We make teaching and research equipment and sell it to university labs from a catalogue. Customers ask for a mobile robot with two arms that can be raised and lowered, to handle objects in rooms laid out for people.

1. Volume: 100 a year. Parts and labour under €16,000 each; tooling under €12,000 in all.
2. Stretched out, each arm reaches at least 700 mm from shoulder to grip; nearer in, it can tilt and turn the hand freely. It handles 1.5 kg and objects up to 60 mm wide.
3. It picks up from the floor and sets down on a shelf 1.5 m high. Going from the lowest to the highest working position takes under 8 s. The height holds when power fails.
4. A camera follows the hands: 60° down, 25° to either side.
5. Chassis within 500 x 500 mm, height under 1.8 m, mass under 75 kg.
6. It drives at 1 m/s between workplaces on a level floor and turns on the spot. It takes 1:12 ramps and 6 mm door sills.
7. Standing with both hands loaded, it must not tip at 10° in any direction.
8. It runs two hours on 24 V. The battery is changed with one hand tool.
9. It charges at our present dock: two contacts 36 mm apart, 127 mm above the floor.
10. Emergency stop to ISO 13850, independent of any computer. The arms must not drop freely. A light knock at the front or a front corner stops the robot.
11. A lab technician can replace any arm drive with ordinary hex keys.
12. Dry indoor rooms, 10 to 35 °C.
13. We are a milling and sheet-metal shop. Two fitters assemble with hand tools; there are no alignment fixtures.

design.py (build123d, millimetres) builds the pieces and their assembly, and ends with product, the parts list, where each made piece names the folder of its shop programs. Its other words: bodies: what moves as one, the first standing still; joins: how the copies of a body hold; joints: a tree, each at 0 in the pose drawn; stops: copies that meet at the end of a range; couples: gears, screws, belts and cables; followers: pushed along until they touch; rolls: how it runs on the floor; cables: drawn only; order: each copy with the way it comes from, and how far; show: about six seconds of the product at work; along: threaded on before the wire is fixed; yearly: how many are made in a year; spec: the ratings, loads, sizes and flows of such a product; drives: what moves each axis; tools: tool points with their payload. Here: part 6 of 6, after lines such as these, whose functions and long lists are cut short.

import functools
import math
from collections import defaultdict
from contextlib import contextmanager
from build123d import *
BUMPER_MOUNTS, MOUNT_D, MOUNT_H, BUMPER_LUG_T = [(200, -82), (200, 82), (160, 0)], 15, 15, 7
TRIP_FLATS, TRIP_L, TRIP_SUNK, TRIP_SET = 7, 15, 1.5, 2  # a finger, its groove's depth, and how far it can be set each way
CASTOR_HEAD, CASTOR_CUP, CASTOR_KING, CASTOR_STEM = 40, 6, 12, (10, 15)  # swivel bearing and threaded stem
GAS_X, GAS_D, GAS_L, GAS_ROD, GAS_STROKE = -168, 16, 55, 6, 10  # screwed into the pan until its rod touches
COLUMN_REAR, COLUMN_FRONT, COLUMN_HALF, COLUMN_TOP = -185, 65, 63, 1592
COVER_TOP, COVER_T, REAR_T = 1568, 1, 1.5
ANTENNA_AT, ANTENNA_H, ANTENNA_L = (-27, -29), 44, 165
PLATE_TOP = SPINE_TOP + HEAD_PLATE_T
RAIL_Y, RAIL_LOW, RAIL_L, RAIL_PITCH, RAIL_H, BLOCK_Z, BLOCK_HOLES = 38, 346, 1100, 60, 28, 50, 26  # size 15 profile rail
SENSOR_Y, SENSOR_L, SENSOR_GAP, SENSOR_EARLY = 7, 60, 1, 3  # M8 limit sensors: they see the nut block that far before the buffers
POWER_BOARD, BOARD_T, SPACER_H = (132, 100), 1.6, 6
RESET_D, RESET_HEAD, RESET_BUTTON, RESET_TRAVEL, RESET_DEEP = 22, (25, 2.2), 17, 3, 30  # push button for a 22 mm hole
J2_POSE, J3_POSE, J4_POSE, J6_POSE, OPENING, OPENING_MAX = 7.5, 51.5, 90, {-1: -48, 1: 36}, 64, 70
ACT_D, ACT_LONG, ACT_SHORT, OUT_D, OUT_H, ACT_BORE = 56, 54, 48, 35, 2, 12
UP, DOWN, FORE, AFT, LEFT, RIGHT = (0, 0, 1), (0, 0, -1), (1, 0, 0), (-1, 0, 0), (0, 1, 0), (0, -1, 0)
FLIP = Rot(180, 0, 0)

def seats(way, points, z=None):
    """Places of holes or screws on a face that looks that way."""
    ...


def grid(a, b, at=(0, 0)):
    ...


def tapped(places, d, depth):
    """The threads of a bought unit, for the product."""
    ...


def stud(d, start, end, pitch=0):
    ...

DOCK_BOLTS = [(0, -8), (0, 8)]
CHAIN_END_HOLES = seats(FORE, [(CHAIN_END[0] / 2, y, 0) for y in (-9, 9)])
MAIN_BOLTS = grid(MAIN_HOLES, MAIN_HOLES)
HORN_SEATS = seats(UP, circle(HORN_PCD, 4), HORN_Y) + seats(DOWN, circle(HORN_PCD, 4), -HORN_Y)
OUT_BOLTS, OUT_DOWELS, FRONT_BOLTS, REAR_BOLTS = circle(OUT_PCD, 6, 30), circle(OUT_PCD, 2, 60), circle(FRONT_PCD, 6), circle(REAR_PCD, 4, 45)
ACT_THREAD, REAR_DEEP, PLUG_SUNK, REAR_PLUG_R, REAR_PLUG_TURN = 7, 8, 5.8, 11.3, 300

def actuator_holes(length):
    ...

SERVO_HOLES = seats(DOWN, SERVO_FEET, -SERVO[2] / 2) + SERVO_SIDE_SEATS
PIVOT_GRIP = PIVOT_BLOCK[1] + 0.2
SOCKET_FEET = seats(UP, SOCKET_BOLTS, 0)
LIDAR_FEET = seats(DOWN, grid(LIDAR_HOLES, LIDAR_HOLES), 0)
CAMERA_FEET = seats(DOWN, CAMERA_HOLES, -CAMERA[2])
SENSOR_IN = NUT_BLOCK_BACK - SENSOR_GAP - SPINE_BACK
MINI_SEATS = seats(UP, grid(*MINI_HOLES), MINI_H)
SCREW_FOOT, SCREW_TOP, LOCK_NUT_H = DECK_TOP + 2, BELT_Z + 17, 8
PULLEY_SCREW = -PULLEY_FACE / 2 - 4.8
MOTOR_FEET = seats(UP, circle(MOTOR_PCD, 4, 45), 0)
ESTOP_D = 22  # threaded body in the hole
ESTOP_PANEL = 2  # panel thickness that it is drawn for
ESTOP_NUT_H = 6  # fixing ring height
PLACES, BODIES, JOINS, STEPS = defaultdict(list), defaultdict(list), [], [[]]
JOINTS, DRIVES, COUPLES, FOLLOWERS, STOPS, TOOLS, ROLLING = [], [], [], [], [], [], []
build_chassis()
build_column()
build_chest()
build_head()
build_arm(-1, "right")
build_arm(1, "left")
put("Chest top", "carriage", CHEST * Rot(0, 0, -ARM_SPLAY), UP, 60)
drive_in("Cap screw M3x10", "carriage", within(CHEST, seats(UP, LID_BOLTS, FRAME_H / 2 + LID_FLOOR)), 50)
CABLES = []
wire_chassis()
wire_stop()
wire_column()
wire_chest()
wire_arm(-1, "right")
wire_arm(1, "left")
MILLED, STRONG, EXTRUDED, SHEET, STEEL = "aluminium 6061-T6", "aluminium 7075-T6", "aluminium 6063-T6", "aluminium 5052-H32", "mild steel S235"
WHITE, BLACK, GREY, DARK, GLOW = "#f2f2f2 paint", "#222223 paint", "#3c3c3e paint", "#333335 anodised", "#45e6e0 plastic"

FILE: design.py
MADE = {
    "Chassis pan": (SHEET, BLACK),
    "Pivot block": (MILLED, "aluminium"),
    "Swing arm": (MILLED, "aluminium"),
    "Castor boss": (MILLED, "aluminium"),
    "Counterweight": (STEEL, "zinc steel"),
    "Battery hatch": (STEEL, WHITE),
    "Battery strap": (STEEL, "zinc steel"),
    "Sensor stand": (STEEL, BLACK),
    "Post": (MILLED, DARK),
    "Chassis shell": ("ABS", "white plastic"),
    "Front insert": ("PA12", "#141414 paint"),
    "Corner light": ("acrylic", "#bdbdbd plastic"),
    "Bumper": ("PA12", WHITE),
    "Deck": (MILLED, DARK),
    "Spine": (EXTRUDED, "aluminium"),
    "Gusset": (MILLED, "aluminium"),
    "Foot plate": (MILLED, "aluminium"),
    "Top plate": (MILLED, "aluminium"),
    "Bearing retainer": (STEEL, "zinc steel"),
    "Stop block": (MILLED, "aluminium"),
    "Carriage plate": (MILLED, DARK),
    "Nut block": (MILLED, "aluminium"),
    "Web": (MILLED, DARK),
    "Cable duct": ("PA12", "black plastic"),
    "Lacing bar": (SHEET, "aluminium"),
    "Chain arm": (STEEL, "zinc steel"),
    "Chain anchor": (STEEL, "zinc steel"),
    "Tray": (SHEET, "aluminium"),
    "Power board": ("FR4", "green"),
    "Front panel": (EXTRUDED, BLACK),
    "Light line": ("acrylic", GLOW),
    "Rear panel": (SHEET, BLACK),
    "Right cover": (SHEET, WHITE),
    "Left cover": (SHEET, WHITE),
    "Cover lid": (SHEET, WHITE),
    "Top cap": ("PA12", BLACK),
    "Chest frame": (SHEET, "aluminium"),
    "Neck shelf": (SHEET, "aluminium"),
    "Chest board": ("FR4", "green"),
    "Chest bottom": ("PA12", GREY),
    "Chest end": ("ABS", GREY),
    "Chest nose": ("PA12", GREY),
    "Chest top": ("PA12", GREY),
    "Right chest panel": ("PA12", WHITE),
    "Left chest panel": ("PA12", WHITE),
    "Neck block": (MILLED, "aluminium"),
    "Neck cradle": (MILLED, DARK),
    "Neck fork": (MILLED, DARK),
    "Head back": ("PA12", BLACK),
    "Head hood": ("PA12", WHITE),
    "Head face": ("PA12", BLACK),
    "Light ring": ("acrylic", GLOW),
    "Ring board": ("FR4", "white"),
    "Camera plate": (SHEET, "aluminium"),
    "Arm foot": (MILLED, DARK),
    "Shoulder": (MILLED, DARK),
    "Upper arm": (MILLED, DARK),
    "Upper idler cover": ("PA12", WHITE),
    "Upper drive cover": ("PA12", WHITE),
    "Forearm": (MILLED, DARK),
    "Forearm idler cover": ("PA12", WHITE),
    "Forearm drive cover": ("PA12", WHITE),
    "Stub axle": ("stainless steel 303", "stainless steel"),
    "Wrist cone": (MILLED, DARK),
    "Motor cap": (MILLED, "aluminium"),
    "Wrist bracket": (STRONG, DARK),
    "Wrist cap": ("PA12", WHITE),
    "Wrist yoke": (STRONG, DARK),
    "Yoke cover": ("PA12", GREY),
    "Tool flange": (MILLED, DARK),
    "Gripper frame": (MILLED, DARK),
    "Pinion hub": (STRONG, "aluminium"),
    "Pinion": ("brass C360", "brass"),
    "Rack": ("stainless steel 303", "stainless steel"),
    "Slider": (MILLED, DARK),
    "Finger": ("PA12", BLACK),
    "Finger pad": ("rubber", "#303030 rubber"),
    "Camera stand": (STEEL, "zinc steel"),
    "Controller tray": (SHEET, "aluminium"),
    "Rail bed": (MILLED, DARK),
}

LARGE_ACTUATOR = "hollow-shaft joint actuator 56 x 54, 24 V, 36:1 planetary, 12 N m, two encoders, CAN driver, outgoing lead of loose cores"
SMALL_ACTUATOR = "hollow-shaft joint actuator 56 x 48, 24 V, 10:1 planetary, 3 N m, two encoders, CAN driver, outgoing lead of loose cores"
NECK_SERVO = "serial-bus servo 46 x 28 x 34, 24 V, 2 N m, 1.2 A at stall, with idler horn"
HUB_MOTOR = "hub motor wheel 170, 24 V 200 W, 6 N m, with encoder"
LIFT_MOTOR = "servo motor 60 mm, 24 V 400 W, 1.27 N m, absolute encoder, spring brake"
BALL_SCREW = "ball screw and nut 16 x 10, thread 1280 long, 10.8 kN"
LIFT_GUIDE = "profile rail and carriage 15, standard, 1100 long, 11.4 kN"
FINGER_GUIDE = "profile rail and carriage miniature 9, standard, 130 long, 1.86 kN"
CASTOR = "short-trail swivel castor, stem M10 x 15, 63 x 20 polyurethane on ball bearings, 60 kg"
GAS_SPRING = "threaded gas spring plunger VDI 3004, M16 x 2, stroke 10, 57 N preload, with thread lock"
MICROSWITCH = "lever microswitch V3, long lever 50 mm, 5 A 250 V"
MAIN_SWITCH = "rotary cam switch 32 A, 2 positions 0-1, 3-pole, plate 64 x 64"
STOP_BUTTON = "emergency stop button 22 mm, 40 mm head, twist release, 2 NC"
RESET = "stainless push button 22 mm, momentary, 1 NO, 24 V 2 A, with leads"


def unit(name, material, finish, grams, threads=()):
    return {"bought": name, "material": material, "finish": finish, "grams": grams, **({"threads": threads} if threads else {})}


def socket(d, start, end, pitch):
    return [{**stud(d, start, end, pitch)[0], "male": False}]


BOUGHT = {
    "Large actuator case": unit(LARGE_ACTUATOR, "aluminium", "#29292b paint", 285, tapped(actuator_holes(ACT_LONG), 3, ACT_THREAD)),
    "Large actuator sockets": unit(LARGE_ACTUATOR, "PA6", "#c8842a plastic", 2),
    "Large actuator output": unit(LARGE_ACTUATOR, "steel", "blackened steel", 73, tapped(seats(UP, OUT_BOLTS, OUT_H), 3, ACT_THREAD)),
    "Small actuator case": unit(SMALL_ACTUATOR, "aluminium", "#29292b paint", 235, tapped(actuator_holes(ACT_SHORT), 3, ACT_THREAD)),
    "Small actuator sockets": unit(SMALL_ACTUATOR, "PA6", "#c8842a plastic", 2),
    "Small actuator output": unit(SMALL_ACTUATOR, "steel", "blackened steel", 63, tapped(seats(UP, OUT_BOLTS, OUT_H), 3, ACT_THREAD)),
    "Bus plug": unit("XT30U plug with moulded boot, keyed, 15 A, 30 A peak", "PA6", "black plastic", 1.5),
    "CAN plug": unit("JST GH plug, two poles, latched", "PA6", "white plastic", 0.1),
    "Washer M3": unit("large washer ISO 7093 M3", "steel", "zinc steel", 0.35),
    "Foam pad": unit("self-adhesive EPDM foam pad 30 x 10 x 4", "foam", "black rubber", 0.2),
    "Servo case": unit(NECK_SERVO, "aluminium", "black plastic", 70, tapped(SERVO_HOLES, 2.5, 4.6)),
    "Servo horn": unit(NECK_SERVO, "aluminium", "blackened steel", 12, tapped(HORN_SEATS, 2, 3.2)),
    "Hub motor stator": unit(HUB_MOTOR, "steel", "steel", 1400),
    "Hub motor wheel": unit(HUB_MOTOR, "aluminium, polyurethane tyre", "black rubber", 1500),
    "Castor plate": unit(CASTOR, "zinc steel", "zinc steel", 62, stud(CASTOR_STEM[0], 0, CASTOR_STEM[1])),
    "Castor fork": unit(CASTOR, "zinc steel", "zinc steel", 88),
    "Castor wheel": unit(CASTOR, "polyurethane", "grey", 60),
    "Pivot bush": unit("sintered bronze bush 10 x 14 x 25", "bronze", "bronze", 13),
    "Pivot screw": unit("shoulder screw ISO 7379 10 x 25, M8", "steel", "blackened steel", 31, stud(8, -PIVOT_GRIP, -PIVOT_GRIP - 13)),
    "Gas spring body": unit(GAS_SPRING, "steel", "blackened steel", 55, stud(GAS_D, 0, GAS_L)),
    "Gas spring rod": unit(GAS_SPRING, "hardened steel", "ground steel", 5),
    "Striker": unit("dowel pin ISO 8734 6 x 16, hardened", "hardened steel", "ground steel", 3.5),
    "Stop pad": {"bought": "FOOT 12x6"},
    "Battery": unit("slide-in lithium battery 24 V 18 Ah with grip, 60 A fuse, protection board, thermistor and a charge port that is dead off the dock", "ABS", "#2a4a8a plastic", 3400),
    "Battery socket": unit("blind-mate battery socket with guide pins, two poles 60 A and two 15 A", "PA6, brass", "black plastic", 60, tapped(SOCKET_FEET, 4, 10)),
    "Corner lamp": unit("self-adhesive LED module, three lamps, 12 V 0.7 W", "PC", "white plastic", 3),
    "Chassis controller": unit("chassis controller 24 V: navigation computer, IMU, and two hub motor drivers of 15 A on a supply of their own, which brake by shorting the windings without it", "aluminium", "aluminium", 650),
    "Lidar": unit("2D lidar 5 V 2 W, 30 m", "PC", "#0c0c0c plastic", 190, tapped(LIDAR_FEET, 3, 5)),
    "Depth camera": unit("stereo depth camera 90 x 25 x 25, USB 3, 5 V 2 W", "aluminium", "#3c3e46 plastic", 72, tapped(CAMERA_FEET, 3, 5)),
    "Dock contacts": unit("two-pole charging contact block 30 V 10 A", "PA6, brass", "brass", 45, tapped(seats(DOWN, DOCK_BOLTS, 0), 4, 10)),
    "Bumper switch": unit(MICROSWITCH, "PBT", "black plastic", 6),
    "Bumper switch lever": unit(MICROSWITCH, "stainless steel 304", "stainless steel", 1),
    "Bumper finger": unit("hexagon standoff M4 x 15, tapped through", "brass", "brass", 4, tapped([FLIP], 4, TRIP_L)),
    "Rubber mount": unit("rubber mount 15 x 15, M4 stud and socket", "rubber", "black rubber", 7, stud(4, 0, 10) + tapped([Pos(0, 0, -MOUNT_H) * FLIP], 4, 6)),
    "Split bush": unit("slit cable bush 13", "rubber", "black rubber", 0.4),
    "Cable bush": unit("cable bush 10", "rubber", "black rubber", 0.3),
    "Grommet": unit("cable bush 25", "rubber", "black rubber", 2),
    "Lift rail": unit(LIFT_GUIDE, "bearing steel", "ground steel", 1595),
    "Lift block": unit(LIFT_GUIDE, "bearing steel", "ground steel", 180, tapped(seats(UP, grid(BLOCK_HOLES, BLOCK_HOLES), RAIL_H), 4, 5)),
    "Ball screw": unit(BALL_SCREW, "bearing steel", "bright steel", 1850, stud(12, PLATE_TOP, PLATE_TOP + LOCK_NUT_H + 0.5, 1)),
    "Ball nut": unit(BALL_SCREW, "bearing steel", "grey steel", 241),
    "Lock nut": unit("bearing lock nut M12 x 1", "steel", "blackened steel", 12, socket(12, 0, LOCK_NUT_H, 1)),
    "Bearing 6000 outer ring": {"bought": "BEARING 6000"},
    "Bearing 6000 inner ring": {"bought": "BEARING 6000"},
    "Bearing 7001 outer ring": unit("angular contact ball bearing 7001, 12 x 28 x 8", "bearing steel", "ground steel", 14),
    "Bearing 7001 inner ring": unit("angular contact ball bearing 7001, 12 x 28 x 8", "bearing steel", "ground steel", 7),
    "Bearing 6803 outer ring": {"bought": "BEARING 6803"},
    "Bearing 6803 inner ring": {"bought": "BEARING 6803"},
    "Bearing 6805 outer ring": {"bought": "BEARING 6805"},
    "Bearing 6805 inner ring": {"bought": "BEARING 6805"},
    "Lift motor": unit(LIFT_MOTOR, "aluminium", "black paint", 1350, tapped(MOTOR_FEET, 5, 10)),
    "Lift rotor": unit(LIFT_MOTOR, "steel", "steel", 350),
    "Screw pulley": unit("timing pulley HTD 3M, 30 teeth, 15 mm belt, bore 10 with keyway", "aluminium 6061", "aluminium", 33, tapped(seats(FORE, [(12, 0, PULLEY_SCREW)]), 4, 7)),
    "Motor pulley": unit("timing pulley HTD 3M, 30 teeth, 15 mm belt, bore 14 with keyway", "aluminium 6061", "aluminium", 28, tapped(seats(FORE, [(12, 0, PULLEY_SCREW)]), 4, 5)),
    "Belt": {**unit("timing belt HTD 3M, 15 wide, endless, 300 long", "rubber", "black rubber", 11), "flexible": True},
    "Key 3x3x16": unit("parallel key DIN6885 A 3 x 3 x 16, steel C45", "steel", "bright steel", 1.1),
    "Key 5x5x16": unit("parallel key DIN6885 A 5 x 5 x 16, steel C45", "steel", "bright steel", 2.9),
    "Buffer": unit("rubber buffer 15 x 15, M4 stud", "rubber", "black rubber", 7, stud(4, 0, 10)),
    "Limit sensor": unit("inductive proximity sensor M8 x 1, 60 long, flush, 2 mm on all metals, 24 V", "stainless steel", "stainless steel", 14, stud(8, -SENSOR_IN, SENSOR_L - SENSOR_IN, 1)),
    "Sensor nut": {"bought": "ISO4035 M8x1"},
    "Computer": unit("Linux computer, fanless, 12 V 60 W, Wi-Fi", "aluminium", "#4a4d52 paint", 700),
    "Lift driver": unit("servo driver 24 V 20 A, 60 A peak, CAN, with brake output, stop input and two limit inputs", "aluminium", "#4a4d52 paint", 280),
    "Converter": unit("DC converter 24 V to 12 V, 10 A", "aluminium", "#4a4d52 paint", 260),
    "Network switch": unit("Ethernet switch, 5 ports, 12 V 3 W", "aluminium", "#4a4d52 paint", 160),
    "Safety relay": unit("two-channel safety relay 24 V, monitored reset and feedback loop, three instant and two off-delayed contacts of 6 A", "PA6", "yellow plastic", 200),
    "Contactor": unit("DC contactor 80 A, coil 24 V with suppressor, mirror contact and auxiliary contact", "PA6", "black plastic", 120),
    "Hub": unit("USB 3 hub with two CAN channels and a servo port, 12 V 5 W", "aluminium", "#4a4d52 paint", 70),
    "USB plug": unit("moulded type A plug of a USB 3 lead, 5 V 0.9 A", "PVC", "black plastic", 7),
    "Standoff": unit("hexagon standoff M3 x 6, male and female", "brass", "brass", 1.2, stud(3, 0, -4) + tapped([Pos(0, 0, SPACER_H)], 3, 5.2)),
    "Chain end": unit("open end bracket with tie comb, of a snap-open energy chain 18 x 26, R55", "PA6", "black plastic", 8, tapped(CHAIN_END_HOLES, 3, 8)),
    "Light strip": unit("LED strip 12 V 5 W, 8 wide, 900 long", "polyimide", "white plastic", 20),
    "Clinch nut": {"bought": "CLINCH M3"},
    "Stop button body": unit(STOP_BUTTON, "PA6", "yellow plastic", 14, stud(ESTOP_D, -0.5, -13, 1.5)),
    "Stop button head": unit(STOP_BUTTON, "PA6", "red plastic", 14),
    "Stop button nut": unit(STOP_BUTTON, "PA6", "grey plastic", 4, socket(ESTOP_D, -ESTOP_PANEL, -ESTOP_PANEL - ESTOP_NUT_H, 1.5)),
    "Stop button contacts": unit(STOP_BUTTON, "PA6", "grey plastic", 28),
    "Reset button body": unit(RESET, "stainless steel 304", "stainless steel", 28.8, stud(RESET_D, 0, -16, 1)),
    "Reset button": unit(RESET, "stainless steel 304", "stainless steel", 4.8),
    "Reset button nut": unit(RESET, "nickel brass", "nickel", 5, socket(RESET_D, 0, 3, 1)),
    "Main switch plate": unit(MAIN_SWITCH, "ABS", "grey plastic", 20),
    "Main switch body": unit(MAIN_SWITCH, "PA6", "black plastic", 165, tapped(seats(UP, MAIN_BOLTS, -REAR_T), 4, 12)),
    "Main switch knob": unit(MAIN_SWITCH, "PA6", "black plastic", 16),
    "Service socket": unit("RJ45 panel socket 22 mm", "PA6", "black plastic", 16, stud(22, 0, -13, 1.5)),
    "Panel nut": unit("panel nut M22 x 1.5", "PA6", "grey plastic", 3, socket(22, 0, 5, 1.5)),
    "Antenna": unit("folding Wi-Fi antenna with bulkhead stud", "ABS", "#181818 plastic", 28, stud(6, 0, -10, 0.75)),
    "Antenna nut": {"bought": "ISO4035 M6x0.75"},
    "Finger rail": unit(FINGER_GUIDE, "bearing steel", "ground steel", 49),
    "Finger block": unit(FINGER_GUIDE, "bearing steel", "ground steel", 14.5, tapped(MINI_SEATS, 3, 3.2)),
    "Finger block ends": unit(FINGER_GUIDE, "acetal", "#1f9a4a plastic", 1.5),
    "Button screw M3x5": {"bought": "ISO7380 M3x5", "finish": "blackened steel"},
    "Button screw M3x6": {"bought": "ISO7380 M3x6", "finish": "stainless steel"},
    "Button screw M3x8": {"bought": "ISO7380 M3x8", "finish": "blackened steel"},
    "Button screw M3x10": {"bought": "ISO7380 M3x10", "finish": "blackened steel"},
    "Button screw M4x8": {"bought": "ISO7380 M4x8", "finish": "stainless steel"},
    "Button screw M4x10": {"bought": "ISO7380 M4x10", "finish": "blackened steel"},
    "Button screw M4x12": {"bought": "ISO7380 M4x12", "finish": "blackened steel"},
    "Button screw M4x16": {"bought": "ISO7380 M4x16", "finish": "blackened steel"},
    "Cap screw M2x6": {"bought": "ISO4762 M2x6", "finish": "blackened steel"},
    "Cap screw M2x16": {"bought": "ISO4762 M2x16", "finish": "blackened steel"},
    "Cap screw M2.5x8": {"bought": "ISO4762 M2.5x8", "finish": "blackened steel"},
    "Cap screw M2.5x20": {"bought": "ISO4762 M2.5x20", "finish": "blackened steel"},
    "Cap screw M3x5": {"bought": "ISO4762 M3x5", "finish": "blackened steel"},
    "Cap screw M3x6": {"bought": "ISO4762 M3x6", "finish": "blackened steel"},
    "Cap screw M3x8": {"bought": "ISO4762 M3x8", "finish": "blackened steel"},
    "Cap screw M3x10": {"bought": "ISO4762 M3x10", "finish": "blackened steel"},
    "Cap screw M3x12": {"bought": "ISO4762 M3x12", "finish": "blackened steel"},
    "Cap screw M3x16": {"bought": "ISO4762 M3x16", "finish": "blackened steel"},
    "Cap screw M4x8": {"bought": "ISO4762 M4x8", "finish": "blackened steel"},
    "Cap screw M4x10": {"bought": "ISO4762 M4x10", "finish": "blackened steel"},
    "Cap screw M4x12": {"bought": "ISO4762 M4x12", "finish": "blackened steel"},
    "Cap screw M4x16": {"bought": "ISO4762 M4x16", "finish": "blackened steel"},
    "Cap screw M4x45": {"bought": "ISO4762 M4x45", "finish": "blackened steel"},
    "Cap screw M5x12": {"bought": "ISO4762 M5x12", "finish": "blackened steel"},
    "Cap screw M5x16": {"bought": "ISO4762 M5x16", "finish": "blackened steel"},
    "Cap screw M5x20": {"bought": "ISO4762 M5x20", "finish": "blackened steel"},
    "Cap screw M6x20": {"bought": "ISO4762 M6x20", "finish": "blackened steel"},
    "Cap screw M6x30": {"bought": "ISO4762 M6x30", "finish": "blackened steel"},
    "Cap screw M6x70": {"bought": "ISO4762 M6x70", "finish": "blackened steel"},
    "Countersunk screw M3x8": {"bought": "ISO10642 M3x8", "finish": "blackened steel"},
    "Countersunk screw M3x10": {"bought": "ISO10642 M3x10", "finish": "blackened steel"},
    "Countersunk screw M3x12": {"bought": "ISO10642 M3x12", "finish": "blackened steel"},
    "Countersunk screw M4x16": {"bought": "ISO10642 M4x16", "finish": "blackened steel"},
    "Countersunk screw M6x20": {"bought": "ISO10642 M6x20", "finish": "blackened steel"},
    "Countersunk screw M8x20": {"bought": "ISO10642 M8x20", "finish": "blackened steel"},
    "Dowel 3x12": {"bought": "ISO2338 3x12"},
    "Dowel 4x10": unit("pull dowel DIN 7979 D 4 x 10, M3 inside", "hardened steel", "ground steel", 0.8),
    "Dowel 6x16": {"bought": "ISO2338 6x16"},
    "Set screw M4x6": {"bought": "ISO4026 M4x6", "finish": "blackened steel"},
    "Set screw M6x12": {"bought": "ISO4026 M6x12", "finish": "blackened steel"},
    "Tapping screw 2.9x9.5": {"bought": "TAPPING 2.9x9.5"},
    "Tapping screw 2.9x13": {"bought": "TAPPING 2.9x13"},
}

product = {
    "name": "Mobile lifting dual-arm robot",
    "yearly": 100,
    "pieces": {**{name: {"folder": name.lower().replace(" ", "_"), "material": material, "finish": finish} for name, (material, finish) in MADE.items()}, **BOUGHT},
    "bodies": dict(BODIES),
    "joins": JOINS,
    "joints": JOINTS,
    "stops": STOPS,
    "couples": COUPLES,
    "followers": FOLLOWERS,
    "drives": DRIVES,
    "tools": TOOLS,
    "rolls": {"along": FORE, "wheels": ROLLING},
    "cables": CABLES,
    "order": STEPS[0],
    "show": [
        {"move": {"roll": 300, "head pan": 25}, "seconds": 1.2},
        {"move": {"lift": -520, "head pan": 0, "head tilt": -40, "right J2": 25, "left J2": 25, "right J3": -35, "left J3": -35, "right J6": -J6_POSE[-1], "left J6": -J6_POSE[1]}, "seconds": 2},
        {"move": {"right J1": 25, "left J1": -25, "right J4": -90, "left J4": -90, "right J5": 25, "left J5": 25}, "seconds": 1},
        {"move": {"right gripper": -150, "left gripper": -150}, "seconds": 0.6},
        {"move": {"lift": 0, "head tilt": -15, "right J1": 0, "left J1": 0}, "seconds": 1.6},
        {"light": True, "seconds": 0.6},
    ],
    "spec": {"size": [None, None, COLUMN_TOP + ANTENNA_H], "grams": 56000, "volts": 24},
}
